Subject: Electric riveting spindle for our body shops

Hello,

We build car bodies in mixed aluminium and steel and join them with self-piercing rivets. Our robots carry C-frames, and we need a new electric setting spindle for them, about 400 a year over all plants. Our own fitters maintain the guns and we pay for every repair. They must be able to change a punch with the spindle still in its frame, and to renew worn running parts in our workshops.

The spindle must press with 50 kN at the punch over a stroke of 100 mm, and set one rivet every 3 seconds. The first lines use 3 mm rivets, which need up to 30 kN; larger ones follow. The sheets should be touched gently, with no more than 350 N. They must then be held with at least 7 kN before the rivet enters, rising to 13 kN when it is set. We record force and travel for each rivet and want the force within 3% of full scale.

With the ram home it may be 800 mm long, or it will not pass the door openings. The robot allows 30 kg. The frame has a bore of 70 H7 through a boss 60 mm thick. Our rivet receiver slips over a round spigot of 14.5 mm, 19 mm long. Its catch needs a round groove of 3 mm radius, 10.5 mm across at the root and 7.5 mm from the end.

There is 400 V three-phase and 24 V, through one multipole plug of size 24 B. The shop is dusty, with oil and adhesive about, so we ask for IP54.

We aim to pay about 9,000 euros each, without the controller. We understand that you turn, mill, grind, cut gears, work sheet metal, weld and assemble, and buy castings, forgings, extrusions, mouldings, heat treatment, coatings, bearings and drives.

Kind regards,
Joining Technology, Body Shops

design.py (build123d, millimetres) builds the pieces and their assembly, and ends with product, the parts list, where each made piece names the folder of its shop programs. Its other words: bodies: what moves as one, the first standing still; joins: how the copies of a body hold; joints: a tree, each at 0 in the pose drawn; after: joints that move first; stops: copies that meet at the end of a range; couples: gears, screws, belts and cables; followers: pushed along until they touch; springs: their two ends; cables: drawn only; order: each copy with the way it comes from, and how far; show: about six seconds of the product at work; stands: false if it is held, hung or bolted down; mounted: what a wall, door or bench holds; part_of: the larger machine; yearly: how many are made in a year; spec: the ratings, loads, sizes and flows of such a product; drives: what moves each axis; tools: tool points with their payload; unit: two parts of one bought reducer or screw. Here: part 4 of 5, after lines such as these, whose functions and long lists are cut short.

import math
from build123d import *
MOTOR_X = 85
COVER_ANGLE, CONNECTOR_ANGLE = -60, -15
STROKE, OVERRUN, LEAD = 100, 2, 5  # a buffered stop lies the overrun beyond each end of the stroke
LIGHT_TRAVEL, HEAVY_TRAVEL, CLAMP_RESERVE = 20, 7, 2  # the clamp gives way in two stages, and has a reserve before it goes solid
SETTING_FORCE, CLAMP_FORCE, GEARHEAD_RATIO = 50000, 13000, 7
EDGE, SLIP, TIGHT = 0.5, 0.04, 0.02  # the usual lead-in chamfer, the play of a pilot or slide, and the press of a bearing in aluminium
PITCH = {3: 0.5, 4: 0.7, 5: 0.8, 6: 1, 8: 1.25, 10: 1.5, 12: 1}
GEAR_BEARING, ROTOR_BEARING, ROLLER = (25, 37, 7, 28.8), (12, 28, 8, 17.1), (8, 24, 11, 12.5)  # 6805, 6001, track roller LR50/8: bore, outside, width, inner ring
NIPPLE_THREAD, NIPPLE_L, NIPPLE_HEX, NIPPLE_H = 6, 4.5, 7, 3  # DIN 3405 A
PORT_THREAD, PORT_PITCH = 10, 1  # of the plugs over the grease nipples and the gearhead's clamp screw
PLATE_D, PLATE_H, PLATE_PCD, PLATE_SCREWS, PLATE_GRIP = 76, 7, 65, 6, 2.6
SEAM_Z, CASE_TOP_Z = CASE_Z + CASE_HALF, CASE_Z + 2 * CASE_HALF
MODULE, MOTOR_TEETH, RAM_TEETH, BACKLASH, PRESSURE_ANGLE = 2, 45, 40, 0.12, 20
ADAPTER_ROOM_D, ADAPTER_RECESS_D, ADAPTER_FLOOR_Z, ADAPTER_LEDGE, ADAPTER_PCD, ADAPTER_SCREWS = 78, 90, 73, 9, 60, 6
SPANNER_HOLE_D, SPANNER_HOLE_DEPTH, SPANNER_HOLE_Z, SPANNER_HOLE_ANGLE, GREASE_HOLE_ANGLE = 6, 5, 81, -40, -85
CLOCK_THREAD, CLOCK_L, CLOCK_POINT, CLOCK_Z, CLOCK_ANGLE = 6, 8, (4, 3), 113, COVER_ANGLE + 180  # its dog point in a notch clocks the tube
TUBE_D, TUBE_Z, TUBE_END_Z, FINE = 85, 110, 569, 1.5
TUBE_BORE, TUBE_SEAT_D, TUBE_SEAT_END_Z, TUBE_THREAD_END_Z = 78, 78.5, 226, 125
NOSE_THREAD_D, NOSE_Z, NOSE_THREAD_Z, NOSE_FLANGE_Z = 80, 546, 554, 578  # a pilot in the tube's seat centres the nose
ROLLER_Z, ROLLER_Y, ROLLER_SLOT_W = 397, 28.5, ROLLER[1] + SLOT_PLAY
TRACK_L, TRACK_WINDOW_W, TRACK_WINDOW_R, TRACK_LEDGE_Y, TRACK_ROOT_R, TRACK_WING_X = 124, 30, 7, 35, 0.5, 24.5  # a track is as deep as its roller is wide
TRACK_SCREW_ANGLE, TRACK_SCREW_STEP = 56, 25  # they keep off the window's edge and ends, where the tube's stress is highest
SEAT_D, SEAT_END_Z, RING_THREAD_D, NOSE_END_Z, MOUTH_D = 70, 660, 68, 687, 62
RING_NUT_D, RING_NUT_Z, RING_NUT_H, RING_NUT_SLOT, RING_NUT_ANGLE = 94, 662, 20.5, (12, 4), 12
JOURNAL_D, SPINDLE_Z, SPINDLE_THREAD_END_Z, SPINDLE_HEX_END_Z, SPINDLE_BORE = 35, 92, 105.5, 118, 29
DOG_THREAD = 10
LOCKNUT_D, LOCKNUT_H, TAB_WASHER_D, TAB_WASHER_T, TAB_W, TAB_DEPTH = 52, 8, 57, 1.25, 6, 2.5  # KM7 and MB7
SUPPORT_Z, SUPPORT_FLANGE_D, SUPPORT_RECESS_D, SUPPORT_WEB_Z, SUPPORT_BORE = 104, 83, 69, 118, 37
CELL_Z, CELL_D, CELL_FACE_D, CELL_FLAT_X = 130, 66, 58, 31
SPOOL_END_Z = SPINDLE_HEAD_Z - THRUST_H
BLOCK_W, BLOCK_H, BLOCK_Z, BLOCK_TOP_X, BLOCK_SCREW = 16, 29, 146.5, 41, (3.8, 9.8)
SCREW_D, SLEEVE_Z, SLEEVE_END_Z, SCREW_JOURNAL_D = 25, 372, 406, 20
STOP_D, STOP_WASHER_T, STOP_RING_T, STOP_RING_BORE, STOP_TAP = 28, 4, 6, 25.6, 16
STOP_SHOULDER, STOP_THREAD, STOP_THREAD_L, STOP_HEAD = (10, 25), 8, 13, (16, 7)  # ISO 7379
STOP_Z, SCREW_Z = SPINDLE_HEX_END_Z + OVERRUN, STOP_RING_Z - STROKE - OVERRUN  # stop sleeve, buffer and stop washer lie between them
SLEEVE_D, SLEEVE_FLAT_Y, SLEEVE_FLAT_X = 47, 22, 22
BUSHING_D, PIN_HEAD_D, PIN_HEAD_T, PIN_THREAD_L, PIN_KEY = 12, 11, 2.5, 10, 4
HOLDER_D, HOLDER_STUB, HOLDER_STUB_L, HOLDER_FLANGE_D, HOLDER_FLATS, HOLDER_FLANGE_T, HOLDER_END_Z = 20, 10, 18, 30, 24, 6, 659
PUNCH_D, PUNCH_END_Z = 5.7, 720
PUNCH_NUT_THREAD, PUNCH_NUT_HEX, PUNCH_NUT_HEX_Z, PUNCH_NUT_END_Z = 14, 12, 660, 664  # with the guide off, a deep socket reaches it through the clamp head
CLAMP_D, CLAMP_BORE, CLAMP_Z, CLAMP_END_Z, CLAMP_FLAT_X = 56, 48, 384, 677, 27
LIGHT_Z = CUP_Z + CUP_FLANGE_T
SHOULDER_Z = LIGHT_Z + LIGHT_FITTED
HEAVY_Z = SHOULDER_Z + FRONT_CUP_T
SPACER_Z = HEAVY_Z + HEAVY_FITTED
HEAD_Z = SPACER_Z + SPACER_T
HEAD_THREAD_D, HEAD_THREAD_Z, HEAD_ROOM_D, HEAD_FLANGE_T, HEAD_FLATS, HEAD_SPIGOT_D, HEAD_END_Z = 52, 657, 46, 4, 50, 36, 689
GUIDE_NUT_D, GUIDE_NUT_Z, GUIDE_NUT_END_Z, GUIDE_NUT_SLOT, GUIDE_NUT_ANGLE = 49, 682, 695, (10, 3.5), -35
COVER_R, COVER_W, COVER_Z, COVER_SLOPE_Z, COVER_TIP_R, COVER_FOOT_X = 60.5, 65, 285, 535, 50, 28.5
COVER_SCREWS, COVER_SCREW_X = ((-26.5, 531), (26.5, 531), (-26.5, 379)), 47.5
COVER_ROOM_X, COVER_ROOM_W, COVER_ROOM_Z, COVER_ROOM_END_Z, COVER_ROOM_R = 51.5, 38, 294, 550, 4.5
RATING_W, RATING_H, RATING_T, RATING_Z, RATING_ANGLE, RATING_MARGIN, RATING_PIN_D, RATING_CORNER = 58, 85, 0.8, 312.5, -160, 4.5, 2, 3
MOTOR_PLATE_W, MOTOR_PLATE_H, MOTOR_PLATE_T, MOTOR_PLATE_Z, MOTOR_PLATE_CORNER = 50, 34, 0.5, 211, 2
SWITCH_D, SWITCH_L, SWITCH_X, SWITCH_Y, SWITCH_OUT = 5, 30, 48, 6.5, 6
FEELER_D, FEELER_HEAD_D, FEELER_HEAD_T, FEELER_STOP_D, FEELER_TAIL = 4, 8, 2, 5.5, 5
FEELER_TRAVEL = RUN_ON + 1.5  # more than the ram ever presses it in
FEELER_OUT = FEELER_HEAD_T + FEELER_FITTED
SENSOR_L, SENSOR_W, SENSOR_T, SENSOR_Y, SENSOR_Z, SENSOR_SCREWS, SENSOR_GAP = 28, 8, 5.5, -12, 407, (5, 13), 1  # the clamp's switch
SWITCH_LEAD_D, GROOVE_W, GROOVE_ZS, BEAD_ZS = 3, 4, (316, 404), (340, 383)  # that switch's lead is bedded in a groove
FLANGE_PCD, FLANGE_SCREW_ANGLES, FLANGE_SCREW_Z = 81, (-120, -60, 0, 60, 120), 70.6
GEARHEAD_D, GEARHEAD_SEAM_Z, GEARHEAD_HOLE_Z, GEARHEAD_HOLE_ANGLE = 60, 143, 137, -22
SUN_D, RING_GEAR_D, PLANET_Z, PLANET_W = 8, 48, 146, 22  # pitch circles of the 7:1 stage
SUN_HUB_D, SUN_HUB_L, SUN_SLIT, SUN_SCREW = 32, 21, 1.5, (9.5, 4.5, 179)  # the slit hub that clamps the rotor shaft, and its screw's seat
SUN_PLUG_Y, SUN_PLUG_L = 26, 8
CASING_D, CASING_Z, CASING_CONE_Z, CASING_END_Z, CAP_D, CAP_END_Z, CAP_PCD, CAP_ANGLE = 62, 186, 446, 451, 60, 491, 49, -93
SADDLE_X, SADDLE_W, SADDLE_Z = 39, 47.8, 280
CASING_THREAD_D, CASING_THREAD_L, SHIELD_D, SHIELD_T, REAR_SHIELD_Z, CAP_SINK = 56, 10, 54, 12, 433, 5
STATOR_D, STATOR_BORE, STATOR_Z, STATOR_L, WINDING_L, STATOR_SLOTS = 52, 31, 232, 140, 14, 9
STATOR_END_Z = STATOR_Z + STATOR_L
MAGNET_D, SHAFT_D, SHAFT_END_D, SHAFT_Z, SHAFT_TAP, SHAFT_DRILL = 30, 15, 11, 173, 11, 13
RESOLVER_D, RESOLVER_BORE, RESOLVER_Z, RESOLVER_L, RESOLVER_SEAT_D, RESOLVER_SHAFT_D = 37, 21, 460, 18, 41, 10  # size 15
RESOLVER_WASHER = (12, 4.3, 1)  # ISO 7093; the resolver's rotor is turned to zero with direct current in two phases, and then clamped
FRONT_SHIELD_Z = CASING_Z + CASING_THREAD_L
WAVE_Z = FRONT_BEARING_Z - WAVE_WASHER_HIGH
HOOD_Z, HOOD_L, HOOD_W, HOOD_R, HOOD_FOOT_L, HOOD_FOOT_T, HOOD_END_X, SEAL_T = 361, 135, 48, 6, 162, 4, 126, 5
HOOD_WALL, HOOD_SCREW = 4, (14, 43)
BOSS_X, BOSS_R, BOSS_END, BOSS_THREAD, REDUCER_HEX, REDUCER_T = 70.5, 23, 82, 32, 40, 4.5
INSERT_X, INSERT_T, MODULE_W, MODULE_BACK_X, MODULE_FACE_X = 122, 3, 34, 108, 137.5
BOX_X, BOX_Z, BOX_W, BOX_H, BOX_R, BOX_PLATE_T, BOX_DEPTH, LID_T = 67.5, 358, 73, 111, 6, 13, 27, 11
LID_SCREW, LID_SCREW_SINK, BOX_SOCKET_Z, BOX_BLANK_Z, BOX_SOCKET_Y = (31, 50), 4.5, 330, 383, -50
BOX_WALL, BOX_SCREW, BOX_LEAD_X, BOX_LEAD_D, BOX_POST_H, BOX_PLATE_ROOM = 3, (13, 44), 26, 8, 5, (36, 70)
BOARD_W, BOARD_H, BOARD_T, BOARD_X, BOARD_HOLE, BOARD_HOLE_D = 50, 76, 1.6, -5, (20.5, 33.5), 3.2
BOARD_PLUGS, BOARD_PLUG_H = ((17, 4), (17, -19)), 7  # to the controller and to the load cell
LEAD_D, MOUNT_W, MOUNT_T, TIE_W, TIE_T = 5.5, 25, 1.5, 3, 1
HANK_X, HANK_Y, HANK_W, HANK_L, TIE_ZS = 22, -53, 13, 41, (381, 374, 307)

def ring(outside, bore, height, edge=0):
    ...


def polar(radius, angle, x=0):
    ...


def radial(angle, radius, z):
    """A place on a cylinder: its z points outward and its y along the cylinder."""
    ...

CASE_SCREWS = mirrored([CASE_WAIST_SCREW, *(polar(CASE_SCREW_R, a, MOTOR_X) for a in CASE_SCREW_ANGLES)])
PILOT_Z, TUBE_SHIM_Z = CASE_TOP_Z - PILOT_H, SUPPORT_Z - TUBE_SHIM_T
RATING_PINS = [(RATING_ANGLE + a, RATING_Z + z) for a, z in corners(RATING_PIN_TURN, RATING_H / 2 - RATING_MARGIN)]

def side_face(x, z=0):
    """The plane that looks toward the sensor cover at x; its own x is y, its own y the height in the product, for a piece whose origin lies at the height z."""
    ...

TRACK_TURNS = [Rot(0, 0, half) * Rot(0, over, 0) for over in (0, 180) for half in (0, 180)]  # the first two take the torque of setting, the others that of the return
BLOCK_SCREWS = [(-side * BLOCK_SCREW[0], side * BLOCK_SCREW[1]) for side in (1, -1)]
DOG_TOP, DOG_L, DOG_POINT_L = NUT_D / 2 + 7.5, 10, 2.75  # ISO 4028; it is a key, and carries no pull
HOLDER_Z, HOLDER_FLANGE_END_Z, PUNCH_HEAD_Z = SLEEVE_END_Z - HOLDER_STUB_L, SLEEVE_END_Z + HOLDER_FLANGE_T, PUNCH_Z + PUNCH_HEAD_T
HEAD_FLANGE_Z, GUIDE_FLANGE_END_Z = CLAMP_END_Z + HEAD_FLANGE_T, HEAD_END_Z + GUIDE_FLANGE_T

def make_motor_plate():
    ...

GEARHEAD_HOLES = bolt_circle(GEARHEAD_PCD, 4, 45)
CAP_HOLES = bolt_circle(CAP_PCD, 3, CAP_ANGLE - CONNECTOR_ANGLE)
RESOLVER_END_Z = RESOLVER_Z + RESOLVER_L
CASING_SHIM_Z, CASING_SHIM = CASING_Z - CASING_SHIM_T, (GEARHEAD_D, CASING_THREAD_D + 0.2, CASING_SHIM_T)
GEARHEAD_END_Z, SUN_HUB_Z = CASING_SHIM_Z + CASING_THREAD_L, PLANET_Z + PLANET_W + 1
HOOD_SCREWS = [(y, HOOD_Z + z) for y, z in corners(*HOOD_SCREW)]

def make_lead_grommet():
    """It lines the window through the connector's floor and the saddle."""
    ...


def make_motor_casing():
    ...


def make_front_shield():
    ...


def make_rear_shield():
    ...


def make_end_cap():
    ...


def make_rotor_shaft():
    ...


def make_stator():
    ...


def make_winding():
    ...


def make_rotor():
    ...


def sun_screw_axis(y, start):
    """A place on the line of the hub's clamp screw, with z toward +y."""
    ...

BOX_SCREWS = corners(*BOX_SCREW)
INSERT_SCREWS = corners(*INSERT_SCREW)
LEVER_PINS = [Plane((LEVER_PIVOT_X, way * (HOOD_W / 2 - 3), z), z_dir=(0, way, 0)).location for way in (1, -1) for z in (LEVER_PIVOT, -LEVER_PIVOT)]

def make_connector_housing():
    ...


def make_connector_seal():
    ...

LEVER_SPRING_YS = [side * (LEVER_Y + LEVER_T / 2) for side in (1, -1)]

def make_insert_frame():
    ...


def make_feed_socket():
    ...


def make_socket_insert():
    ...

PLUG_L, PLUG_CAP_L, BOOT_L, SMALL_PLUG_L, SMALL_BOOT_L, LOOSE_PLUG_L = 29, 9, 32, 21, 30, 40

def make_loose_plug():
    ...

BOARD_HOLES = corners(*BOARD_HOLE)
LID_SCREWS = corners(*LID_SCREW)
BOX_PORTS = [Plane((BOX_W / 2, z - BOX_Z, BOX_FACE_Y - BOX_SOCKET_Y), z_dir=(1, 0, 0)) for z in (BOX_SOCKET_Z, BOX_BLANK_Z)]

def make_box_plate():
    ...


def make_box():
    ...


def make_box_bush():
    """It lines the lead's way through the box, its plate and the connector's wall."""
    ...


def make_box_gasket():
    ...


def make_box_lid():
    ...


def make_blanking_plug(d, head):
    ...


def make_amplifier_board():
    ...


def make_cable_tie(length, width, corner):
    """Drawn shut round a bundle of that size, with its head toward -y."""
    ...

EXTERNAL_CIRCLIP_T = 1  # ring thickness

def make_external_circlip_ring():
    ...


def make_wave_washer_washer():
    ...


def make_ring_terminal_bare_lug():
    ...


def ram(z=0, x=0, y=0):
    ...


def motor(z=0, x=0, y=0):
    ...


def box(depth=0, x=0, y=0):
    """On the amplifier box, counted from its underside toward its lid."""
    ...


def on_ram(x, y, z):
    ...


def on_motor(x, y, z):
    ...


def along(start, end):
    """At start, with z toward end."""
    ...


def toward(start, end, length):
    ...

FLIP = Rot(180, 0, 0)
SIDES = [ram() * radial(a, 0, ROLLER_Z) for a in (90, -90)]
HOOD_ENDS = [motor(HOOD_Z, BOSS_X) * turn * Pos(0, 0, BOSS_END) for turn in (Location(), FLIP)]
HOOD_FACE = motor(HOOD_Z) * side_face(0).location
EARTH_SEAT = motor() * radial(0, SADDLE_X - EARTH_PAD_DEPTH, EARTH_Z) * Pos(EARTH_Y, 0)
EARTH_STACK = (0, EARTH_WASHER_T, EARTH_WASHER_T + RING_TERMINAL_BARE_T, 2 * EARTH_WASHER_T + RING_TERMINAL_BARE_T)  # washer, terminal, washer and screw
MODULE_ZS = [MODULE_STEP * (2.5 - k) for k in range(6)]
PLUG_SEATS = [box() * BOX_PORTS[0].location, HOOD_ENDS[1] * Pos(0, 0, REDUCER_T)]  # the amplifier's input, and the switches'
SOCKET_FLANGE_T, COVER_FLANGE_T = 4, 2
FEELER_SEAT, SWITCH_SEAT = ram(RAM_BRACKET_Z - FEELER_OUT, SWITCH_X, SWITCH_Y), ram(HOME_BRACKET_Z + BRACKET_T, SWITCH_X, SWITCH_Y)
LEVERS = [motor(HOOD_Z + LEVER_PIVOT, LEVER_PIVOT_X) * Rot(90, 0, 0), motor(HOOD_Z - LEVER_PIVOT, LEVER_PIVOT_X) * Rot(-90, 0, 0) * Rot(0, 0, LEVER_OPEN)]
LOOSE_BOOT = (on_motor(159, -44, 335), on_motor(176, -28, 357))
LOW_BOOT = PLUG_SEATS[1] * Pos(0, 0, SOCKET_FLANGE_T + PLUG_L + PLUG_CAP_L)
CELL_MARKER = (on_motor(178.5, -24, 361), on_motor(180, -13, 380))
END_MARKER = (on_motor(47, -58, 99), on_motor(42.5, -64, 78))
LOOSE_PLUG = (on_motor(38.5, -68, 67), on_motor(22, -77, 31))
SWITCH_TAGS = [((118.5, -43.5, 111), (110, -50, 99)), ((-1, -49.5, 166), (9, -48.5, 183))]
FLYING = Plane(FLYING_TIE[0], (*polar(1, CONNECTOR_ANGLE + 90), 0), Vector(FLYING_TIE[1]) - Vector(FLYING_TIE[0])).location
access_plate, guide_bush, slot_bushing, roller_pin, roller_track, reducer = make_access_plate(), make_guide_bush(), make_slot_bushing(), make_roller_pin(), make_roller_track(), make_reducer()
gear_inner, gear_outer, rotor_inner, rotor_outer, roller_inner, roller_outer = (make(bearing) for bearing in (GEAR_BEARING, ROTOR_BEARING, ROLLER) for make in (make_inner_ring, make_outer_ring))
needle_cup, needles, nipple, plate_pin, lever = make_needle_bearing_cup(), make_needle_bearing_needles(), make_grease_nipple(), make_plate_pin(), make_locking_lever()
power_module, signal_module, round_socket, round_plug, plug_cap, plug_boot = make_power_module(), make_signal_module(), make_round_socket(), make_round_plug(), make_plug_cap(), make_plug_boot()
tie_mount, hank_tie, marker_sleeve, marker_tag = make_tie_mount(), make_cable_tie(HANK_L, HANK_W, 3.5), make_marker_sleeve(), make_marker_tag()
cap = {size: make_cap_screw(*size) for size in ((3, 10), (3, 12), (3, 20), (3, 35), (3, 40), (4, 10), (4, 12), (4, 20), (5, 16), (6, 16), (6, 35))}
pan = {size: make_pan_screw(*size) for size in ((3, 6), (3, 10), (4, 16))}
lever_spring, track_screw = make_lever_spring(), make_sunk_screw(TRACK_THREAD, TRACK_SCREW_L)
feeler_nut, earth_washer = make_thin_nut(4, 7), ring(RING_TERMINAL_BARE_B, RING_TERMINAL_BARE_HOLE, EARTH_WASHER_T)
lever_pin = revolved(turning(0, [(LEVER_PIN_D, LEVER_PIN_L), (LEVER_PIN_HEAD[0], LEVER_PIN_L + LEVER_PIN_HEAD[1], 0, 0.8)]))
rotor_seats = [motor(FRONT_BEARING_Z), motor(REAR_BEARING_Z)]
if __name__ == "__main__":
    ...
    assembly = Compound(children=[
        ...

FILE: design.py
        motor(CASING_Z) * make_motor_casing(),  # Motor casing-1
        motor(MOTOR_PLATE_Z) * make_motor_plate(),  # Motor plate-1
        motor(FRONT_SHIELD_Z) * make_front_shield(),  # Front shield-1
        motor(WAVE_Z) * make_wave_washer_washer(),  # Wave washer-1
        motor(REAR_SHIELD_Z) * make_rear_shield(),  # Rear shield-1
        motor(CASING_END_Z) * make_end_cap(),  # End cap-1
        *[motor(CAP_END_Z - CAP_SINK, x, y) * cap[3, 40] for x, y in CAP_HOLES],  # Cap screw
        motor(STATOR_Z) * make_stator(),  # Stator-1
        motor(STATOR_Z) * make_winding(),  # Winding-1
        motor(STATOR_Z) * make_rotor(),  # Rotor-1
        motor(SHAFT_Z) * make_rotor_shaft(),  # Rotor shaft-1
        motor(STATOR_Z - EXTERNAL_CIRCLIP_T) * make_external_circlip_ring(),  # Rotor circlip-1
        *[seat * rotor_outer for seat in rotor_seats],  # Rotor bearing outer ring
        *[seat * rotor_inner for seat in rotor_seats],  # Rotor bearing inner ring
        motor(RESOLVER_Z) * ring(RESOLVER_D - SLIP, RESOLVER_BORE, RESOLVER_L, EDGE),  # Resolver stator-1
        motor(RESOLVER_Z) * ring(RESOLVER_BORE - 0.8, RESOLVER_SHAFT_D + 0.02, RESOLVER_L, 0.1),  # Resolver rotor-1
        motor(RESOLVER_END_Z) * ring(*RESOLVER_WASHER),  # Resolver washer-1
        motor(RESOLVER_END_Z + RESOLVER_WASHER[2]) * cap[4, 10],  # Resolver screw-1
        motor(HOOD_Z) * make_connector_housing(),  # Connector housing-1
        *[motor() * radial(0, SADDLE_X + HOOD_FOOT_T, z) * Pos(y, 0) * cap[4, 12] for y, z in HOOD_SCREWS],  # Housing screw
        motor() * side_face(SADDLE_X + HOOD_FOOT_T).location * make_lead_grommet(),  # Lead grommet-1
        EARTH_SEAT * Pos(0, 0, EARTH_STACK[1]) * Rot(0, 0, 90) * make_ring_terminal_bare_lug(),  # Earth terminal-1
        *[EARTH_SEAT * Pos(0, 0, z) * earth_washer for z in EARTH_STACK[::2]],  # Earth washer
        EARTH_SEAT * Pos(0, 0, EARTH_STACK[3]) * cap[4, 10],  # Earth screw-1
        HOOD_FACE * Pos(0, 0, HOOD_END_X) * make_connector_seal(),  # Connector seal-1
        *[place * lever for place in LEVERS],  # Locking lever
        *[place * Pos(0, 0, y) * lever_spring for place in LEVERS for y in LEVER_SPRING_YS],  # Lever spring
        *[motor(HOOD_Z) * place * lever_pin for place in LEVER_PINS],  # Lever pin
        HOOD_FACE * Pos(0, 0, INSERT_X) * make_insert_frame(),  # Insert frame-1
        *[HOOD_FACE * Pos(0, z, MODULE_BACK_X) * power_module for z in MODULE_ZS[:2]],  # Power module
        *[HOOD_FACE * Pos(0, z, MODULE_BACK_X) * signal_module for z in MODULE_ZS[2:]],  # Signal module
        *[HOOD_FACE * Pos(y, z, INSERT_X + INSERT_T) * pan[3, 10] for y, z in INSERT_SCREWS],  # Insert screw
        *[end * reducer for end in [place * Pos(0, 0, -10) for place in HOOD_ENDS]],  # Reducer
        HOOD_ENDS[0] * Pos(0, 0, REDUCER_T) * make_feed_socket(),  # Feed socket-1
        HOOD_ENDS[0] * Pos(0, 0, REDUCER_T + 5) * make_socket_insert(),  # Feed socket insert-1
        *[seat * round_socket for seat in PLUG_SEATS],  # Round socket
        *[seat * Pos(0, 0, SOCKET_FLANGE_T) * round_plug for seat in PLUG_SEATS],  # Round plug
        *[seat * Pos(0, 0, SOCKET_FLANGE_T + PLUG_L) * plug_cap for seat in PLUG_SEATS],  # Plug cap
        along(*LOOSE_BOOT) * plug_boot,  # Plug boot-1
        LOW_BOOT * plug_boot,  # Plug boot-2
        box(-BOX_PLATE_T) * make_box_plate(),  # Box plate-1
        box() * make_box(),  # Amplifier box-1
        *[box(BOX_WALL, x, y) * cap[4, 20] for x, y in BOX_SCREWS],  # Box screw
        box(-BOX_PLATE_T - HOOD_WALL, BOX_LEAD_X) * make_box_bush(),  # Box bush-1
        box() * BOX_PORTS[1].location * make_blanking_plug(16, 18),  # Blanking plug-1
        box(BOX_WALL + BOX_POST_H, BOARD_X) * make_amplifier_board(),  # Amplifier board-1
        *[box(BOX_WALL + BOX_POST_H + BOARD_T, BOARD_X + x, y) * pan[3, 6] for x, y in BOARD_HOLES],  # Board screw
        box(BOX_DEPTH) * make_box_gasket(),  # Box gasket-1
        box(BOX_DEPTH + 0.5) * make_box_lid(),  # Box lid-1
        *[box(BOX_DEPTH + LID_T - LID_SCREW_SINK, x, y) * pan[4, 16] for x, y in LID_SCREWS],  # Lid screw
        motor(BOX_Z + BOX_H / 2, BOX_X + 3, BOX_SOCKET_Y - 1) * tie_mount,  # Tie mount-1
        motor() * Plane((BOX_X - BOX_W / 2, HANK_Y + 2, sum(TIE_ZS[:2]) / 2), (0, 1, 0), (-1, 0, 0)).location * tie_mount,  # Tie mount-2
        FLYING * Pos(0, 4 + TIE_T + MOUNT_T) * Rot(90, 0, 0) * tie_mount,  # Tie mount-3
        *[motor(z, HANK_X, HANK_Y) * Rot(0, 0, -90) * hank_tie for z in TIE_ZS],  # Hank tie
        FLYING * Pos(0, 0.4) * make_cable_tie(9, 7.2, 2),  # Small tie-1
        *[along(*ends) * marker_sleeve for ends in (CELL_MARKER, END_MARKER)],  # Marker sleeve
        *[along(*ends) * marker_tag for ends in SWITCH_TAGS],  # Marker tag
        along(*LOOSE_PLUG) * make_loose_plug(),  # Load cell plug-1
    ])


# ---- The product
UP, DOWN = (0, 0, 1), (0, 0, -1)
OUT, ACROSS, PLUG_OUT, LID_OUT = ((*polar(1, a), 0) for a in (COVER_ANGLE, COVER_ANGLE + 90, CONNECTOR_ANGLE, CONNECTOR_ANGLE - 90))
STEEL, CASE_STEEL, TOOL_STEEL, ALUMINIUM = "alloy steel 42CrMo4", "case-hardening steel 16MnCr5", "tool steel O1", "aluminium 6061-T6"
SHIM_STEEL = "stainless spring steel 301"
BLACK, BROWNED, BRIGHT, BRONZE_TONE, CHAMPAGNE = "blackened steel", "#6e4038 blackened steel", "ground steel", "#93806a anodised aluminium", "#9a8a7a anodised aluminium"


def back(way):
    return tuple(-c for c in way)


def copies(name, *numbers):
    return [f"{name}-{n}" for n in numbers]


def first(name, count):
    return copies(name, *range(1, count + 1))


def one(*names):
    return [f"{name}-1" for name in names]


def thread(male, d, pitch, low, high, start=0, at=(0, 0)):
    return {"male": male, "d": d, "pitch": pitch, "from": [*at, low - start], "to": [*at, high - start]}


def tapped(d, place, depth, pitch=None):
    return {"male": False, "d": d, "pitch": pitch or PITCH[d], "from": tuple(place.position), "to": tuple((place * Pos(0, 0, -depth)).position)}


def made(name, material, finish, *threads):
    return name, {"folder": name.lower().replace(" ", "_"), "material": material, "finish": finish, **({"threads": threads} if threads else {})}


def bought(name, what, material=None, finish=None, grams=None, *threads, **more):
    words = {"bought": what, "material": material, "finish": finish, "grams": grams, "threads": threads, **more}
    return name, {word: value for word, value in words.items() if value}


def screw(name, size, finish=BLACK):
    return bought(name, size, finish=finish)


def put(names, way=None, travel=0, **more):
    return {"put": [names] if isinstance(names, str) else names, **({"from": way, "travel": travel} if way else {}), **more}


def group(name, *steps):
    return {"group": name, "steps": steps}


def lead(d, points, finish="black rubber"):
    """A cable through points, each (place) or (place, direction) or (place, direction, body); without a direction it follows its neighbours."""
    rows = [p if isinstance(p[0], tuple) else (p, None) for p in points]
    places = [Vector(row[0]) for row in rows]
    ways = [row[1] or tuple(((places[k] - places[k - 1]).normalized() + (places[k + 1] - places[k]).normalized()).normalized()) for k, row in enumerate(rows)]
    return {"d": d, "finish": finish, "through": [[row[2] if len(row) > 2 else "frame", row[0], way] for row, way in zip(rows, ways)]}


def through(ends, before, after):
    """The two points at which a lead enters and leaves a straight sleeve."""
    way = tuple((Vector(ends[1]) - Vector(ends[0])).normalized())
    return [(toward(*ends, length), way) for length in (before, after)]


def board_plug(k):
    x, y = BOARD_PLUGS[k]
    return tuple(box(BOX_WALL + BOX_POST_H + BOARD_T + BOARD_PLUG_H, BOARD_X + x, y).position), LID_OUT


def module_back(k, y=0):
    return on_motor(MODULE_BACK_X, y, HOOD_Z + MODULE_ZS[k]), PLUG_OUT


ROLLER_SCREW = "planetary roller screw 25 x 5 with nut 52 x 78, static rating 108 kN"
GEARHEAD = "planetary gearbox 60 mm, 7:1, 85 N m peak, 8000 rpm, with clamping hub"
MOTOR_KIT = "frameless brushless servo motor 52 x 140 with thermistor, 400 V, 830 W, 1.8 N m at 3.2 A and 4400 rpm, 12.3 N m at 24 A for 0.2 s, 7500 rpm at most"
TRACK_ROLLER = "track roller LR50/8-2RS, 8 x 24 x 11, thick crowned outer ring, static rating 2.4 kN"
RESOLVER, THRUST, BACK_THRUST, NEEDLE_BEARING = "frameless resolver size 15, 7 V 10 kHz", "cylindrical roller thrust bearing 81207, 35 x 62 x 18", "thrust ball bearing 51107, 35 x 52 x 12", "drawn cup needle bearing HK3520, 35 x 42 x 20"
HOUSING, INSERT, ENCLOSURE = "surface-mounted multipole connector housing for size 24 B with two levers and seal, IP65", "modular connector insert size 24 B: frame with earth, 2 power modules 690 V 40 A, 4 signal modules 250 V 10 A", "die-cast aluminium enclosure 111 x 73 x 38 with gasket, IP65"
FEED_SOCKET, ROUND_PLUG, SMALL_PLUG = "round panel socket M12, 4 poles, 4 A, IP67", "round cable plug M16, 7 poles, 5 A, IP67", "moulded round cable plug M12, 4 poles, 4 A, IP67"
SEALANT = "silicone sealant, neutral-curing (alkoxy), oil-resistant"

HOUSING_THREADS = [
    *(tapped(BOSS_THREAD, Pos(BOSS_X, 0, 0) * turn * Pos(0, 0, BOSS_END), 14, FINE) for turn in (Location(), FLIP)),
    *(tapped(3, side_face(INSERT_X).location * Pos(y, z), 10) for y, z in INSERT_SCREWS),
    *(tapped(4, Pos(BOX_X + x, -HOOD_W / 2, BOX_Z - HOOD_Z + z) * Rot(90, 0, 0), HOOD_WALL) for x, z in BOX_SCREWS)]
BOX_THREADS = [
    *(tapped(3, Pos(BOARD_X + x, y, BOX_WALL + BOX_POST_H), BOX_POST_H + 1) for x, y in BOARD_HOLES),
    *(tapped(4, Pos(x, y, BOX_DEPTH), 13) for x, y in LID_SCREWS), *(tapped(16, port.location, BOX_WALL, FINE) for port in BOX_PORTS)]

PIECES = dict([
    made("Outer case", ALUMINIUM, CHAMPAGNE), made("Inner case", ALUMINIUM, CHAMPAGNE), made("Access plate", ALUMINIUM, CHAMPAGNE),
    made("Ram gear", CASE_STEEL, BRIGHT), made("Motor gear", CASE_STEEL, BRIGHT),
    made("Rear adapter", STEEL, BLACK, thread(False, TUBE_D, FINE, SUPPORT_Z + 4, TUBE_THREAD_END_Z - 2, PILOT_Z)),
    made("Main tube", STEEL, BLACK, thread(True, TUBE_D, FINE, TUBE_Z, TUBE_THREAD_END_Z, TUBE_Z), thread(False, NOSE_THREAD_D, FINE, NOSE_THREAD_Z, TUBE_END_Z, TUBE_Z)),
    made("Nose", STEEL, BLACK, thread(True, NOSE_THREAD_D, FINE, NOSE_THREAD_Z, TUBE_END_Z - 3, NOSE_Z), thread(True, RING_THREAD_D, FINE, SEAT_END_Z + 3, NOSE_END_Z, NOSE_Z)),
    made("Guide bush", "phosphor bronze", "bronze"), made("Collar", "steel C45", BROWNED), made("Ring nut", "steel C45", BROWNED, thread(False, RING_THREAD_D, FINE, 0, RING_NUT_H)),
    made("Nut housing", STEEL, BRIGHT), made("Spool", STEEL, "steel"), made("Spool key", "brass C360", "brass"), made("Support ring", STEEL, "steel"),
    made("Stop sleeve", STEEL, BLACK), made("Guide sleeve", STEEL, "steel", *(tapped(ROLLER[0], radial(a, SLEEVE_FLAT_Y, ROLLER_Z - SLEEVE_Z), SLEEVE_FLAT_Y - SCREW_JOURNAL_D / 2) for a in (90, -90))),
    made("Slot bushing", STEEL, BRIGHT), made("Roller pin", STEEL, BLACK, thread(True, ROLLER[0], PITCH[8], 0, PIN_THREAD_L - 1)),
    made("Punch holder", STEEL, BRIGHT, thread(True, HOLDER_STUB, FINE, HOLDER_Z, SLEEVE_END_Z - 3, HOLDER_Z), thread(False, PUNCH_NUT_THREAD, 1, PUNCH_HEAD_Z + 2, HOLDER_END_Z, HOLDER_Z)),
    made("Punch", TOOL_STEEL, "dark grey steel"), made("Punch nut", STEEL, BLACK, thread(True, PUNCH_NUT_THREAD, 1, PUNCH_HEAD_Z, PUNCH_NUT_HEX_Z - 2, PUNCH_HEAD_Z)),
    made("Rear cup", STEEL, "steel"), made("Front cup", STEEL, BRIGHT), made("Spacer", STEEL, BRIGHT), made("Light spring", "spring steel", "dark grey steel"),
    made("Clamp tube", STEEL, BRIGHT, thread(False, HEAD_THREAD_D, 1, HEAD_THREAD_Z - 1, CLAMP_END_Z, CLAMP_Z)),
    made("Clamp head", STEEL, BLACK, thread(True, HEAD_THREAD_D, 1, HEAD_THREAD_Z, CLAMP_END_Z - 2, HEAD_Z), thread(True, HEAD_SPIGOT_D, 1, HEAD_FLANGE_Z + 2, HEAD_END_Z, HEAD_Z)),
    made("Punch guide", TOOL_STEEL, BRIGHT), made("Guide nut", STEEL, "steel", thread(False, HEAD_SPIGOT_D, 1, GUIDE_NUT_Z, GUIDE_FLANGE_END_Z - 2, GUIDE_NUT_Z)),
    made("Home bracket", ALUMINIUM, "aluminium"), made("Ram bracket", ALUMINIUM, "aluminium"), made("Clamp bracket", "steel C45", BLACK),
    made("Switch actuator", "free-cutting steel 11SMnPb30", "zinc steel"), made("Actuator spring", "spring steel", "steel"),
    made("Wrap cover", ALUMINIUM, BRONZE_TONE), made("Sensor cover", ALUMINIUM, BRONZE_TONE), made("Rating plate", "aluminium 5052-H32", "#7d8280 anodised aluminium"), made("Motor plate", "brass C260", "brass"),
    made("Motor flange", ALUMINIUM, CHAMPAGNE),
    made("Motor casing", ALUMINIUM, "black paint", thread(False, CASING_THREAD_D, 1, CASING_END_Z - CASING_THREAD_L - 1, CASING_END_Z, CASING_Z)),
    made("Front shield", ALUMINIUM, "aluminium"), made("Rear shield", ALUMINIUM, "aluminium", thread(True, CASING_THREAD_D, 1, CASING_END_Z - CASING_THREAD_L, CASING_END_Z, REAR_SHIELD_Z)),
    made("End cap", ALUMINIUM, "black paint"), made("Rotor shaft", STEEL, BRIGHT),
    made("Reducer", "brass C360", "#7a6455 brass", thread(True, BOSS_THREAD, FINE, -10, -3, -10), thread(False, 16, FINE, REDUCER_T - 8, REDUCER_T, -10)), made("Box plate", ALUMINIUM, "#cfc8ae anodised aluminium"), made("Amplifier board", "FR4", "green"),
    made("Roller track", STEEL, BRIGHT), made("Stop washer", STEEL, BLACK), made("Stop ring", STEEL, BRIGHT), made("Tube shim", SHIM_STEEL, "stainless steel"), made("Casing shim", SHIM_STEEL, "stainless steel"),

    bought("Roller screw", ROLLER_SCREW, "bearing steel", BRIGHT, 905, thread(False, STOP_THREAD, PITCH[STOP_THREAD], 0, STOP_TAP), thread(False, HOLDER_STUB, FINE, SLEEVE_END_Z - HOLDER_STUB_L - 4, SLEEVE_END_Z, SCREW_Z)),
    bought("Roller nut", ROLLER_SCREW, "bearing steel", BRIGHT, 452), bought("Planet rollers", ROLLER_SCREW, "bearing steel", "bright steel", 260),
    bought("Thrust shaft washer", THRUST, "bearing steel", BRIGHT, 80), bought("Thrust rollers", THRUST, "bearing steel", "bright steel", 52), bought("Thrust housing washer", THRUST, "bearing steel", BRIGHT, 78),
    bought("Back thrust shaft washer", BACK_THRUST, "bearing steel", BRIGHT, 32), bought("Back thrust balls", BACK_THRUST, "bearing steel", "bright steel", 21), bought("Back thrust housing washer", BACK_THRUST, "bearing steel", BRIGHT, 31),
    bought("Needle cup", NEEDLE_BEARING, "case-hardened sheet steel", "bright steel", 24), bought("Needles", NEEDLE_BEARING, "bearing steel", "bright steel", 20),
    bought("Gear bearing outer ring", "BEARING 6805"), bought("Gear bearing inner ring", "BEARING 6805"), bought("Rotor bearing outer ring", "BEARING 6001"), bought("Rotor bearing inner ring", "BEARING 6001"),
    bought("Roller outer ring", TRACK_ROLLER, "bearing steel", BRIGHT, 25), bought("Roller inner ring", TRACK_ROLLER, "bearing steel", BRIGHT, 6),
    bought("Gear washer", "support washer 25 x 29 x 1, hardened", "steel", "steel", 1.3), bought("Shim", "shim ring 35 x 45 x 0.5, steel, DIN 988", "steel", "steel", 2.5), bought("Cup washer", "shim ring 20 x 28 x 1, steel, DIN 988", "steel", "steel", 2.4),
    bought("Locknut", "slotted locknut KM7, M35 x 1.5", "steel", "steel", 68, thread(False, JOURNAL_D, FINE, 0, LOCKNUT_H)), bought("Tab washer", "tab washer MB7", "steel", "steel", 10),
    bought("Circlip", "bore circlip DIN 472 52 x 2, groove 55 x 2.15", "spring steel", "blackened spring steel", 9, flexible=True),
    bought("Dog screw", "set screw with short dog point ISO 4028 M10 x 10", "steel", BLACK, 4, thread(True, DOG_THREAD, FINE, DOG_POINT_L - DOG_L, 0)),
    bought("Clocking screw", "set screw with dog point ISO 4028 M6 x 8", "steel", BLACK, 1.2, thread(True, CLOCK_THREAD, PITCH[CLOCK_THREAD], CLOCK_POINT[1] - CLOCK_L, 0)),
    bought("Rotor circlip", "shaft circlip DIN 471 15 x 1, groove 14.3 x 1.1", "spring steel", "blackened spring steel", 0.7, flexible=True),
    bought("Key", "parallel key DIN6885 A 6 x 6 x 28, steel C45", "steel C45", "bright steel", 7.5),
    bought("Stop screw", "shoulder screw 10 x 25, M8, ISO 7379, 12.9", "steel", BLACK, 30, thread(True, STOP_THREAD, PITCH[STOP_THREAD], 0, STOP_THREAD_L)),
    bought("Buffer", "elastomer buffer ISO 10069, 25 x 10.5 x 16, polyurethane 90 Shore A", "TPU", "red rubber", 8),
    bought("Grease nipple", "funnel grease nipple DIN 3405 A M6 x 1", "steel", "zinc steel", 1.7, thread(True, NIPPLE_THREAD, PITCH[NIPPLE_THREAD], -NIPPLE_L, 0)),
    bought("Port plug", "slotted blanking plug M10 x 1", "brass", "nickel", 5, thread(True, PORT_THREAD, PORT_PITCH, -5, 0)),
    bought("Breather", "breather plug M10 x 1 with sintered filter", "brass", "brass", 6, thread(True, PORT_THREAD, PORT_PITCH, -5, 0)),
    bought("Gearhead plug", "screw plug DIN 906 M10 x 1", "steel", BLACK, 4, thread(True, PORT_THREAD, PORT_PITCH, -SUN_PLUG_L, 0)),
    bought("Heavy spring", "die spring 50 x 25 x 178, 700 N/mm, ultra-heavy series, shot-peened rectangular CrSi wire, solid at 148", "spring steel 54SiCr6", "dark grey steel", 1530),
    bought("Wiper", "wiper ring 56 x 62 x 6, polyurethane", "TPU", "black rubber", 3),
    bought("Load cell", "ring load cell 80 kN, strain gauge bridge 350 ohm, 2 mV/V, welded, IP67", "stainless steel", "stainless steel", 380, *(tapped(3, side_face(CELL_FLAT_X, CELL_Z - BLOCK_Z).location * Pos(x, y), 6) for x, y in BLOCK_SCREWS)),
    bought("Socket block", "outlet block with round four-pole socket for the load cell", "brass", "nickel", 32),
    bought("Block sealant", SEALANT, "silicone", "black rubber", 0.4), bought("Lead sealant", SEALANT, "silicone", "black rubber", 0.4),
    bought("Proximity switch", "inductive proximity switch M5 x 0.5, metal face, 24 V PNP, with 3 mm cable", "stainless steel", "stainless steel", 4, thread(True, SWITCH_D, 0.5, 4, SWITCH_L)),
    bought("Clamp switch", "flat inductive proximity switch 28 x 8 x 5.5, range 2 mm, 24 V PNP, with 3 mm cable", "PBT", "yellow plastic", 3),
    bought("Gearhead nose", GEARHEAD, "steel", "#8f8580 steel", 570, *(thread(False, 5, PITCH[5], 0, 11, at=at) for at in GEARHEAD_HOLES)),
    bought("Gearhead ring", GEARHEAD, "steel", BLACK, 390, thread(True, CASING_THREAD_D, 1, CASING_SHIM_Z, GEARHEAD_END_Z, GEARHEAD_SEAM_Z), tapped(PORT_THREAD, sun_screw_axis(SUN_PLUG_Y + 2, GEARHEAD_SEAM_Z), 6, PORT_PITCH)),
    bought("Planet carrier", GEARHEAD, "steel", BRIGHT, 390), bought("Sun wheel", GEARHEAD, "steel", BRIGHT, 105, tapped(5, sun_screw_axis(-SUN_SLIT / 2, PLANET_Z), 11)),
    bought("Stator", MOTOR_KIT, "laminated silicon steel", "steel", 1060), bought("Winding", MOTOR_KIT, "copper, potted", "copper", 380), bought("Rotor", MOTOR_KIT, "steel with neodymium magnets", "nickel", 550),
    bought("Resolver stator", RESOLVER, "laminated steel and copper", "copper", 70), bought("Resolver rotor", RESOLVER, "laminated steel and copper", "steel", 32),
    bought("Resolver washer", "large washer ISO 7093 M4, 12 x 1", "steel", "zinc steel", 0.8),
    bought("Connector housing", HOUSING, "die-cast aluminium", "#93938a paint", 420, *HOUSING_THREADS), bought("Connector seal", HOUSING, "rubber NBR", "black rubber", 8), bought("Locking lever", HOUSING, "PC", "#a9aba6 plastic", 12),
    bought("Lever pin", HOUSING, "steel", "zinc steel", 1), bought("Lever spring", HOUSING, "stainless steel", "stainless steel", 3),
    bought("Insert frame", INSERT, "zinc", "zinc", 38), bought("Power module", INSERT, "PC", "#c9c49c plastic", 22), bought("Signal module", INSERT, "PC", "#c9c49c plastic", 16),
    bought("Feed socket", FEED_SOCKET, "brass", "nickel", 18, thread(True, 16, FINE, -8, 0)), bought("Feed socket insert", FEED_SOCKET, "PA6", "black plastic", 2),
    bought("Round socket", "round panel socket M16, 7 poles, 5 A, IP67", "brass", "nickel", 18, thread(True, 16, FINE, -8, 0), thread(True, 16, 0.75, SOCKET_FLANGE_T, 13)),
    bought("Round plug", ROUND_PLUG, "brass", "nickel", 30, thread(False, 16, 0.75, 0, 9)), bought("Plug cap", ROUND_PLUG, "PA6", "black plastic", 3), bought("Plug boot", "bend relief boot for a 5.5 mm cable", "rubber CR", "black rubber", 3),
    bought("Cover socket", "round panel plug M12, 4 poles, 4 A, IP67", "brass", "nickel", 10, thread(True, 12, 1, -8, 0), thread(True, 12, 1, COVER_FLANGE_T, 12)),
    bought("Cover plug", SMALL_PLUG, "brass", "nickel", 12, thread(False, 12, 1, 0, 10)), bought("Cover plug boot", SMALL_PLUG, "TPU", "black rubber", 3),
    bought("Load cell plug", "round cable plug M9, 4 poles, shielded, IP67", "brass", "nickel", 20),
    bought("Amplifier box", ENCLOSURE, "die-cast aluminium", "#a9b9c9 paint", 140, *BOX_THREADS), bought("Box gasket", ENCLOSURE, "rubber CR", "grey rubber", 1), bought("Box lid", "lid of the " + ENCLOSURE, "die-cast aluminium", "#a9b9c9 paint", 85),
    bought("Lead grommet", "oval grommet 18 x 26 x 17", "silicone", "black rubber", 1.6), bought("Box bush", "insulating bush 8 x 6 x 20", "rubber CR", "black rubber", 0.6),
    bought("Earth terminal", "bare ring terminal 2.5 mm2, M4", "copper, tinned", "tin", 1.2), bought("Earth washer", "serrated lock washer DIN 6798 A 4.3", "spring steel", "zinc steel", 0.14),
    bought("Wave washer", "wave spring washer for bearing 6001, 27.6 x 23 x 0.3, 40 N", "spring steel", "bright steel", 0.431, flexible=True),
    bought("Blanking plug", "slotted blanking plug M16 x 1.5", "brass", "nickel", 9, thread(True, 16, FINE, -5, 0)),
    bought("Tie mount", "self-adhesive cable tie mount 25 x 25", "PA6", "#ece6c6 plastic", 1), bought("Hank tie", "cable tie 3 x 150, nylon", "PA6", "#ece6c6 plastic", 0.5, flexible=True),
    bought("Small tie", "cable tie 3 x 100, nylon", "PA6", "#ece6c6 plastic", 0.3, flexible=True),
    bought("Marker sleeve", "cable marker sleeve 7 x 22", "PVC", "#e8dcae plastic", 0.4), bought("Marker tag", "cable marker carrier 17 mm", "PVC", "#b89a5a plastic", 1),
    bought("Plate pin", "round head grooved pin ISO 8746 2 x 4", "steel", BLACK, 0.2), bought("Dowel", "ISO2338 6x16"),
    screw("Case screw", "ISO4762 M6x35"), screw("Plate screw", "ISO4762 M4x10"), screw("Adapter screw", "ISO4762 M6x16"), screw("Grease plug", "ISO4026 M4x6"),
    screw("Block screw", "ISO4762 M3x12", "zinc steel"), screw("Home bracket screw", "ISO4762 M3x10"), screw("Ram bracket screw", "ISO4762 M3x35"), screw("Clamp bracket screw", "ISO4762 M3x20"),
    screw("Clamp switch screw", "ISO10642 M3x10"), screw("Hub screw", "ISO4762 M5x16"), screw("Resolver screw", "ISO4762 M4x10"),
    screw("Switch nut", "ISO4035 M5x0.5", "zinc steel"), screw("Actuator nut", "ISO4035 M4", "zinc steel"), screw("Wrap screw", "ISO10642 M3x8"), screw("Track screw", "ISO10642 M3x8"), screw("Cover screw", "ISO4762 M4x20", "zinc steel"),
    screw("Flange screw", "ISO4762 M5x16", "zinc steel"), screw("Gearhead screw", "ISO4762 M5x16", "zinc steel"), screw("Cap screw", "ISO4762 M3x40"), screw("Housing screw", "ISO4762 M4x12"),
    screw("Earth screw", "ISO4762 M4x10", "zinc steel"), screw("Insert screw", "ISO7045 M3x10", "zinc steel"), screw("Box screw", "ISO4762 M4x20", "zinc steel"), screw("Board screw", "ISO7045 M3x6", "zinc steel"), screw("Lid screw", "ISO7045 M4x16", "stainless steel"),
])

BODIES = {
    "frame": one("Outer case"),
    "ram": [*one("Roller screw", "Stop sleeve", "Buffer", "Stop washer", "Stop screw", "Key", "Guide sleeve", "Punch holder", "Punch", "Punch nut", "Rear cup", "Light spring", "Ram bracket", "Actuator spring"),
            *(name for piece in ("Slot bushing", "Roller inner ring", "Roller pin", "Cup washer", "Ram bracket screw") for name in first(piece, 2))],
    "front cup": one("Front cup", "Heavy spring"),
    "clamp": [*one("Clamp tube", "Spacer", "Clamp head", "Punch guide", "Guide nut", "Clamp bracket"), *first("Clamp bracket screw", 2)],
    "nut": [*one("Nut housing", "Roller nut", "Planet rollers", "Stop ring", "Circlip", "Dog screw", "Thrust shaft washer", "Thrust rollers", "Back thrust shaft washer", "Back thrust balls", "Tab washer", "Locknut", "Ram gear"),
            *first("Shim", 2), *first("Gear bearing inner ring", 2), *first("Gear washer", 2), "Grease nipple-2"],
    "motor gear": [*one("Motor gear", "Planet carrier"), *copies("Gear bearing inner ring", 3, 4), *copies("Gear washer", 3, 4)],
    "rotor": [*one("Rotor", "Rotor shaft", "Rotor circlip", "Sun wheel", "Hub screw", "Resolver rotor", "Resolver washer", "Resolver screw"), *first("Rotor bearing inner ring", 2)],
    "guide roller 1": ["Roller outer ring-1"], "guide roller 2": ["Roller outer ring-2"],
    "home actuator": ["Switch actuator-1", *first("Actuator nut", 2)],
}


def wheel_steps(gear, n, reach):
    """Each bearing is pressed on its journal by its inner ring; the outer rings then slide into the case."""
    return [put(gear), *(put(names, way, travel) for k, way, travel in ((n, DOWN, 12), (n + 1, UP, reach)) for names in (f"Gear washer-{k}", [f"Gear bearing outer ring-{k}", f"Gear bearing inner ring-{k}"]))]


def track_steps(n, turn):
    """A track goes in through the window and sideways under its edge, and is screwed from outside."""
    way = lambda x, y: tuple((ram() * turn * Pos(x, y, 0)).position)
    return [put(f"Roller track-{n}", path=[way(TRACK_WINDOW_W / 2 - TRACK_WING_X - 1, 0), way(0, 20)]), put(copies("Track screw", 3 * n - 2, 3 * n - 1, 3 * n), way(*polar(1, TRACK_SCREW_ANGLE)), 15)]


ORDER = [
    group("screw", put(one("Roller screw", "Roller nut", "Planet rollers")), put("Stop ring-1", DOWN, 115), put("Stop washer-1", DOWN, 10), put("Buffer-1", DOWN, 10), put("Stop sleeve-1", DOWN, 10), put("Stop screw-1", DOWN, 55)),
    group("spool", put("Spool-1"), put(["Needle cup-1", "Needles-1"], DOWN, 30), put(["Needle cup-2", "Needles-2"], UP, 30), put("Grease nipple-1", back(OUT), 25)),
    group("clamp", put("Clamp tube-1"), put("Front cup-1", UP, 220), put("Heavy spring-1", UP, 205), put("Spacer-1", UP, 55), put("Clamp head-1", UP, 30)),
    group("drive", put("Nut housing-1"), put("@screw", UP, 230), put("Circlip-1", UP, 80), put("Dog screw-1", OUT, 15), put("Grease nipple-2", back(OUT), 10),
          put(one("Thrust shaft washer", "Thrust rollers", "Thrust housing washer"), DOWN, 155), put("@spool", DOWN, 140), put("Load cell-1", DOWN, 80), put("Support ring-1", DOWN, 50),
          put(one("Back thrust housing washer", "Back thrust balls", "Back thrust shaft washer"), DOWN, 35), put("Shim-1", DOWN, 20), put("Shim-2", DOWN, 20), put("Tab washer-1", DOWN, 20), put("Locknut-1", DOWN, 20),
          put("Key-1", back(OUT), 30), put("Guide sleeve-1", UP, 40), put("Punch holder-1", UP, 25), put("Cup washer-1", UP, 255), put("Cup washer-2", UP, 255), put("Rear cup-1", UP, 255),
          put("Light spring-1", UP, 250), put("@clamp", UP, 285)),
    group("nose", put("Nose-1"), put("Guide bush-1", DOWN, 50), put("Guide bush-2", UP, 45), put("Wiper-1", UP, 25)),
    group("home switch", put("Home bracket-1"), put("Proximity switch-1", DOWN, 25), put("Switch nut-1", UP, 10)),
    group("home actuator", put("Ram bracket-1"), put("Actuator spring-1", DOWN, 20), put("Switch actuator-1", DOWN, 45), put("Actuator nut-1", UP, 10), put("Actuator nut-2", UP, 10)),
    group("sensor cover", put("Sensor cover-1"), put("Cover socket-1", DOWN, 12), put("@home switch", back(OUT), 30), put(first("Home bracket screw", 2), back(OUT), 35),
          put("Clamp switch-1", back(OUT), 30), put(first("Clamp switch screw", 2), back(OUT), 35), put("Lead sealant-1", in_place="poured")),
    group("ram wheel", *wheel_steps("Ram gear-1", 1, 65)), group("motor wheel", *wheel_steps("Motor gear-1", 3, 12)), group("outer case", put("Outer case-1"), put(first("Dowel", 2), UP, 15)),
    group("rotor", put("Rotor shaft-1"), put("Rotor circlip-1", DOWN, 65), put("Rotor-1", UP, 255),
          put(["Rotor bearing outer ring-1", "Rotor bearing inner ring-1"], DOWN, 40), put(["Rotor bearing outer ring-2", "Rotor bearing inner ring-2"], UP, 55)),
    group("gearhead", put(one("Gearhead nose", "Gearhead ring", "Planet carrier", "Sun wheel")), put("Motor flange-1", DOWN, 70), put(first("Gearhead screw", 4), DOWN, 30), put("Casing shim-1", UP, 15)),
    group("motor", put("Motor casing-1"), put(one("Stator", "Winding"), DOWN, 210), put("Front shield-1", DOWN, 30), put("Wave washer-1", UP, 260), put("@rotor", UP, 285), put("Rear shield-1", UP, 55), put("Resolver stator-1", UP, 25),
          put("@gearhead", DOWN, 30), put("Hub screw-1", (0, 1, 0), 45), put("Gearhead plug-1", (0, 1, 0), 15),
          put("Resolver rotor-1", UP, 25), put("Resolver washer-1", UP, 10), put("Resolver screw-1", UP, 15), put("End cap-1", UP, 35), put(first("Cap screw", 3), UP, 50), put("Motor plate-1", PLUG_OUT, 20)),
    group("adapter", put("Rear adapter-1"), put("Grease plug-1", (*polar(1, GREASE_HOLE_ANGLE), 0), 12), put("Tube shim-1", UP, 35)),
    put("Main tube-1"), *(step for n, turn in enumerate(TRACK_TURNS, 1) for step in track_steps(n, turn)),
    put("@drive", DOWN, 620), put("@adapter", DOWN, 50), put("Clocking screw-1", back(OUT), 15), put("@nose", UP, 170),
    *(step for n, way in ((1, ACROSS), (2, back(ACROSS)))
      for step in (put(f"Slot bushing-{n}", way, 25), put([f"Roller inner ring-{n}", f"Roller outer ring-{n}"], way, 20), put(f"Roller pin-{n}", way, 35))),
    put("Spool key-1", OUT, 15), put("Socket block-1", OUT, 15), put(first("Block screw", 2), OUT, 20), put("Block sealant-1", in_place="poured"), put(one("Port plug", "Breather"), back(OUT), 12),
    put("Punch-1", UP, 55), put("Punch nut-1", UP, 80), put("Punch guide-1", UP, 55), put("Guide nut-1", UP, 45),
    put("@home actuator", OUT, 35), put(first("Ram bracket screw", 2), OUT, 45), put("Clamp bracket-1", OUT, 30), put(first("Clamp bracket screw", 2), OUT, 35),
    put("Rating plate-1", (*polar(1, RATING_ANGLE), 0), 20), *(put(f"Plate pin-{n}", (*polar(1, a), 0), 8) for n, (a, _) in enumerate(RATING_PINS, 1)),
    put("Wrap cover-1", UP, 355), put(first("Wrap screw", 2), back(OUT), 12), put("Collar-1", UP, 150), put("Ring nut-1", UP, 65),
    put("Inner case-1", DOWN, 10), put(first("Adapter screw", ADAPTER_SCREWS), DOWN, 40), put("@ram wheel", DOWN, 85), put("@motor wheel", DOWN, 55),
    put("@outer case", DOWN, 35), put(first("Case screw", len(CASE_SCREWS)), DOWN, 45), put(first("Access plate", 2), DOWN, 10), put(first("Plate screw", 2 * PLATE_SCREWS), DOWN, 20),
    put("@motor", path=[(0, 0, 35), (40, 0, 0)]), *(put(f"Flange screw-{n}", path=[(0, 0, 25), (*polar(70, a / 1.5), 0)]) for n, a in enumerate(FLANGE_SCREW_ANGLES, 1)),
    put("@sensor cover", OUT, 30), put(first("Cover screw", len(COVER_SCREWS)), OUT, 35),
    put(one("Connector housing", "Connector seal"), PLUG_OUT, 15), put(first("Housing screw", 4), PLUG_OUT, 100), put("Lead grommet-1", PLUG_OUT, 110),
    put("Earth washer-1", PLUG_OUT, 100), put("Earth terminal-1", PLUG_OUT, 100), put("Earth washer-2", PLUG_OUT, 100), put("Earth screw-1", PLUG_OUT, 105),
    put("Reducer-1", UP, 15), put("Reducer-2", DOWN, 15), put(one("Feed socket", "Feed socket insert"), UP, 12), put("Round socket-2", DOWN, 12),
    group("insert", put("Insert frame-1"), *(put(name, PLUG_OUT, 25) for name in [*first("Power module", 2), *first("Signal module", 4)])),
    put("@insert", PLUG_OUT, 60), put(first("Insert screw", 4), PLUG_OUT, 20), 
    put(["Locking lever-1", *copies("Lever spring", 1, 2)], PLUG_OUT, 45), put(["Locking lever-2", *copies("Lever spring", 3, 4)], DOWN, 60),
    put(copies("Lever pin", 1, 2), back(LID_OUT), 12), put(copies("Lever pin", 3, 4), LID_OUT, 12),
    put("Box plate-1", LID_OUT, 15), put(one("Amplifier box", "Box gasket"), LID_OUT, 15), put(first("Box screw", 4), LID_OUT, 50), put("Box bush-1", LID_OUT, 50), put(["Round socket-1", "Blanking plug-1"], PLUG_OUT, 12),
    put("Amplifier board-1", LID_OUT, 25), put(first("Board screw", 4), LID_OUT, 30), put("Box lid-1", LID_OUT, 10), put(first("Lid screw", 4), LID_OUT, 25),
    put(["Round plug-1", "Plug cap-1"], PLUG_OUT, 12), put(["Round plug-2", "Plug cap-2"], DOWN, 12), put(one("Cover plug", "Cover plug boot"), DOWN, 12),
    put("Tie mount-1", UP, 5), put("Tie mount-2", back(PLUG_OUT), 5), put("Tie mount-3", LID_OUT, 40), put([*first("Hank tie", 3), "Small tie-1"], in_place="tied"),
    put("Plug boot-2", DOWN, 10), put(["Plug boot-1", *first("Marker sleeve", 2), *first("Marker tag", 2), "Load cell plug-1"], in_place="threaded"),
]

HANK_NEAR, HANK_FAR, HANK_IN, HANK_OUT = HANK_Y + 17, HANK_Y - 17, HANK_X + 3, HANK_X - 3
WINDING_END_Z, PLUG_END = STATOR_END_Z + WINDING_L, SOCKET_FLANGE_T + PLUG_L
SENSOR_LEAD_X, GROOVE_LEAD_X = COVER_ROOM_X - SENSOR_T / 2, COVER_ROOM_X + GROOVE_W / 2


def to_cover_socket(points, y):
    """A switch's lead runs down the inside of the cover to its socket."""
    return lead(SWITCH_LEAD_D, [(on_ram(*p), DOWN) for p in (*points, (SENSOR_LEAD_X + 0.5, y, COVER_ROOM_Z + 3), (SENSOR_LEAD_X + 0.5, y, COVER_Z + 8))])


product = {
    "name": "Self-piercing rivet spindle, 50 kN",
    "yearly": 400,
    "part_of": "riveting C-frame on a robot",
    "pieces": PIECES,
    "bodies": BODIES,
    "joins": [
        *([f"Gear bearing inner ring-{n}", gear, "press"] for n, gear in enumerate(one("Ram gear", "Ram gear", "Motor gear", "Motor gear"), 1)),
        *([name, "Outer case-1", "press"] for name in first("Dowel", 2)), *([name, "Nose-1", "press"] for name in [*first("Guide bush", 2), "Wiper-1"]),
        *([name, "Spool-1", "press"] for name in first("Needle cup", 2)), *([name, "Main tube-1", "press"] for name in first("Plate pin", 4)),
        *([name, "Rotor shaft-1", "press"] for name in first("Rotor bearing inner ring", 2)),
        ["Stator-1", "Motor casing-1", "press"], ["Rotor-1", "Rotor shaft-1", "glue"], ["Rotor circlip-1", "Rotor shaft-1", "snap"], ["Sun wheel-1", "Rotor shaft-1", "clamp"],
        ["Resolver stator-1", "Rear shield-1", "glue"], ["Front shield-1", "Motor casing-1", "glue"], ["Lead sealant-1", "Sensor cover-1", "glue"],
        ["Motor plate-1", "Motor casing-1", "glue"], *([name, "Amplifier box-1", "glue"] for name in first("Tie mount", 2)),
        *([name, "Tie mount-2", "tie"] for name in first("Hank tie", 2)), ["Small tie-1", "Tie mount-3", "tie"],
        ["Thrust shaft washer-1", "Nut housing-1", "press"], ["Rotor bearing outer ring-2", "Rear shield-1", "press"], ["Feed socket insert-1", "Feed socket-1", "press"], ["Circlip-1", "Nut housing-1", "snap"],
        ["Spool key-1", "Spool-1", "glue"], ["Socket block-1", "Load cell-1", "glue"], ["Block sealant-1", "Main tube-1", "glue"],
        ["Lead grommet-1", "Connector housing-1", "press"], ["Box bush-1", "Amplifier box-1", "press"], ["Plug boot-2", "Plug cap-2", "press"], ["Collar-1", "Nose-1", "rests"],
        # Locking compound on the threads that turn or carry torque. The fixing screws have it too, but never the earth screw
        # The case's seam and the connector's faces have flange sealant, and the wrap and sensor covers are bedded on the tube and each other in one that stays soft
        ["Dog screw-1", "Nut housing-1", "glue"], ["Gearhead plug-1", "Gearhead ring-1", "glue"], ["Main tube-1", "Rear adapter-1", "glue"], ["Nose-1", "Main tube-1", "glue"], ["Gearhead ring-1", "Motor casing-1", "glue"], ["Rear shield-1", "Motor casing-1", "glue"],
        *([name, "Roller screw-1", "glue"] for name in one("Stop screw", "Punch holder")),
        ["Punch nut-1", "Punch holder-1", "glue"],  # a weak grade, which a socket undoes; the roller pins are only tightened on their bushings, so that a roller can be renewed
        *([name, "Socket block-1", "glue"] for name in first("Block screw", 2)),  # sealed under their heads
    ],

    "joints": [
        {"name": "ram", "type": "slide", "on": "frame", "moves": "ram", "at": [0, 0, ROLLER_Z], "axis": UP, "range": [-OVERRUN, STROKE + OVERRUN]},
        {"name": "light clamp", "type": "slide", "on": "ram", "moves": "front cup", "at": [0, 0, SHOULDER_Z], "axis": UP, "range": [-LIGHT_TRAVEL, 0]},
        {"name": "heavy clamp", "type": "slide", "on": "front cup", "moves": "clamp", "at": [0, 0, SHOULDER_Z], "axis": UP, "range": [-HEAVY_TRAVEL - CLAMP_RESERVE, 0], "after": {"light clamp": -LIGHT_TRAVEL}},
        {"name": "nut", "type": "hinge", "on": "frame", "moves": "nut", "at": [0, 0, SPOOL_END_Z], "axis": UP},
        {"name": "motor gear", "type": "hinge", "on": "frame", "moves": "motor gear", "at": [MOTOR_X, 0, SEAM_Z], "axis": UP},
        {"name": "rotor", "type": "hinge", "on": "frame", "moves": "rotor", "at": [MOTOR_X, 0, STATOR_Z], "axis": UP},
        *({"name": f"guide roller {n}", "type": "hinge", "on": "ram", "moves": f"guide roller {n}", "at": tuple((side * Pos(0, 0, ROLLER_Y)).position), "axis": ACROSS} for n, side in enumerate(SIDES, 1)),
        {"name": "home actuator", "type": "slide", "on": "ram", "moves": "home actuator", "at": tuple(FEELER_SEAT.position), "axis": UP, "range": [0, FEELER_TRAVEL]},
    ],
    "stops": [
        {"joint": "ram", "at": -OVERRUN, "between": one("Stop sleeve", "Nut housing")}, {"joint": "ram", "at": STROKE + OVERRUN, "between": one("Stop washer", "Stop ring")},
        {"joint": "light clamp", "at": 0, "between": one("Clamp tube", "Slot bushing")}, {"joint": "light clamp", "at": -LIGHT_TRAVEL, "between": one("Front cup", "Rear cup")},
        {"joint": "heavy clamp", "at": 0, "between": one("Clamp tube", "Front cup")}, {"joint": "heavy clamp", "at": -HEAVY_TRAVEL - CLAMP_RESERVE, "between": one("Punch guide", "Punch holder")},
        {"joint": "home actuator", "at": 0, "between": one("Actuator nut", "Ram bracket")}, {"joint": "home actuator", "at": FEELER_TRAVEL, "between": one("Switch actuator", "Ram bracket")},
    ],
    "couples": [
        {"follows": "nut", "drive": "ram", "ratio": -360 / LEAD, "between": one("Planet rollers", "Roller screw"), "unit": True},
        {"follows": "motor gear", "drive": "nut", "ratio": -RAM_TEETH / MOTOR_TEETH, "between": one("Motor gear", "Ram gear")},
        {"follows": "rotor", "drive": "motor gear", "ratio": GEARHEAD_RATIO, "between": one("Sun wheel", "Planet carrier"), "unit": True},
        *({"follows": f"guide roller {n}", "drive": "ram", "ratio": 360 / (math.pi * ROLLER[1]) * way, "friction": True, "between": [f"Roller outer ring-{n}", f"Roller track-{n}"]} for n, way in ((1, 1), (2, -1))),
    ],
    "followers": [{"joint": "home actuator", "between": one("Switch actuator", "Proximity switch"), "toward": -1}],
    "springs": [
        {"copy": "Light spring-1", "from": ["ram", [0, 0, LIGHT_Z]], "to": ["front cup", [0, 0, SHOULDER_Z]]},
        {"copy": "Heavy spring-1", "from": ["front cup", [0, 0, HEAVY_Z]], "to": ["clamp", [0, 0, SPACER_Z]]},
        {"copy": "Actuator spring-1", "from": ["home actuator", tuple((FEELER_SEAT * Pos(0, 0, FEELER_HEAD_T)).position)], "to": ["ram", tuple((FEELER_SEAT * Pos(0, 0, FEELER_OUT)).position)]},
    ],
    # 12.3 N m x 7 x 40 / 45 x 0.94 is 72 N m at the nut. For each kN the screw (lead 5, 80%) takes 0.995 N m and the roller thrust bearing 0.088, so the ram gives 66.5 kN.
    # The heavy spring takes 8 to 13 kN of that, which leaves the punch 53.5. 7500 rpm gives 100 mm/s. The gear washers are chosen for 0.1 of end float, measured under the access plates.
    # Uncooled, the motor gives 1.8 N m for good, which is 9.7 kN at the ram. The peak lasts under 0.1 s of each rivet; at one rivet in 3 s the effective torque is 1.6 N m.
    "drives": [{"joint": "ram", "by": one("Stator", "Rotor"), "rated": 9700, "peak": 66000, "speed": 100, "brake": False}],
    "tools": [{"on": "Punch-1", "at": [0, 0, PUNCH_END_Z], "payload_kg": 0}],
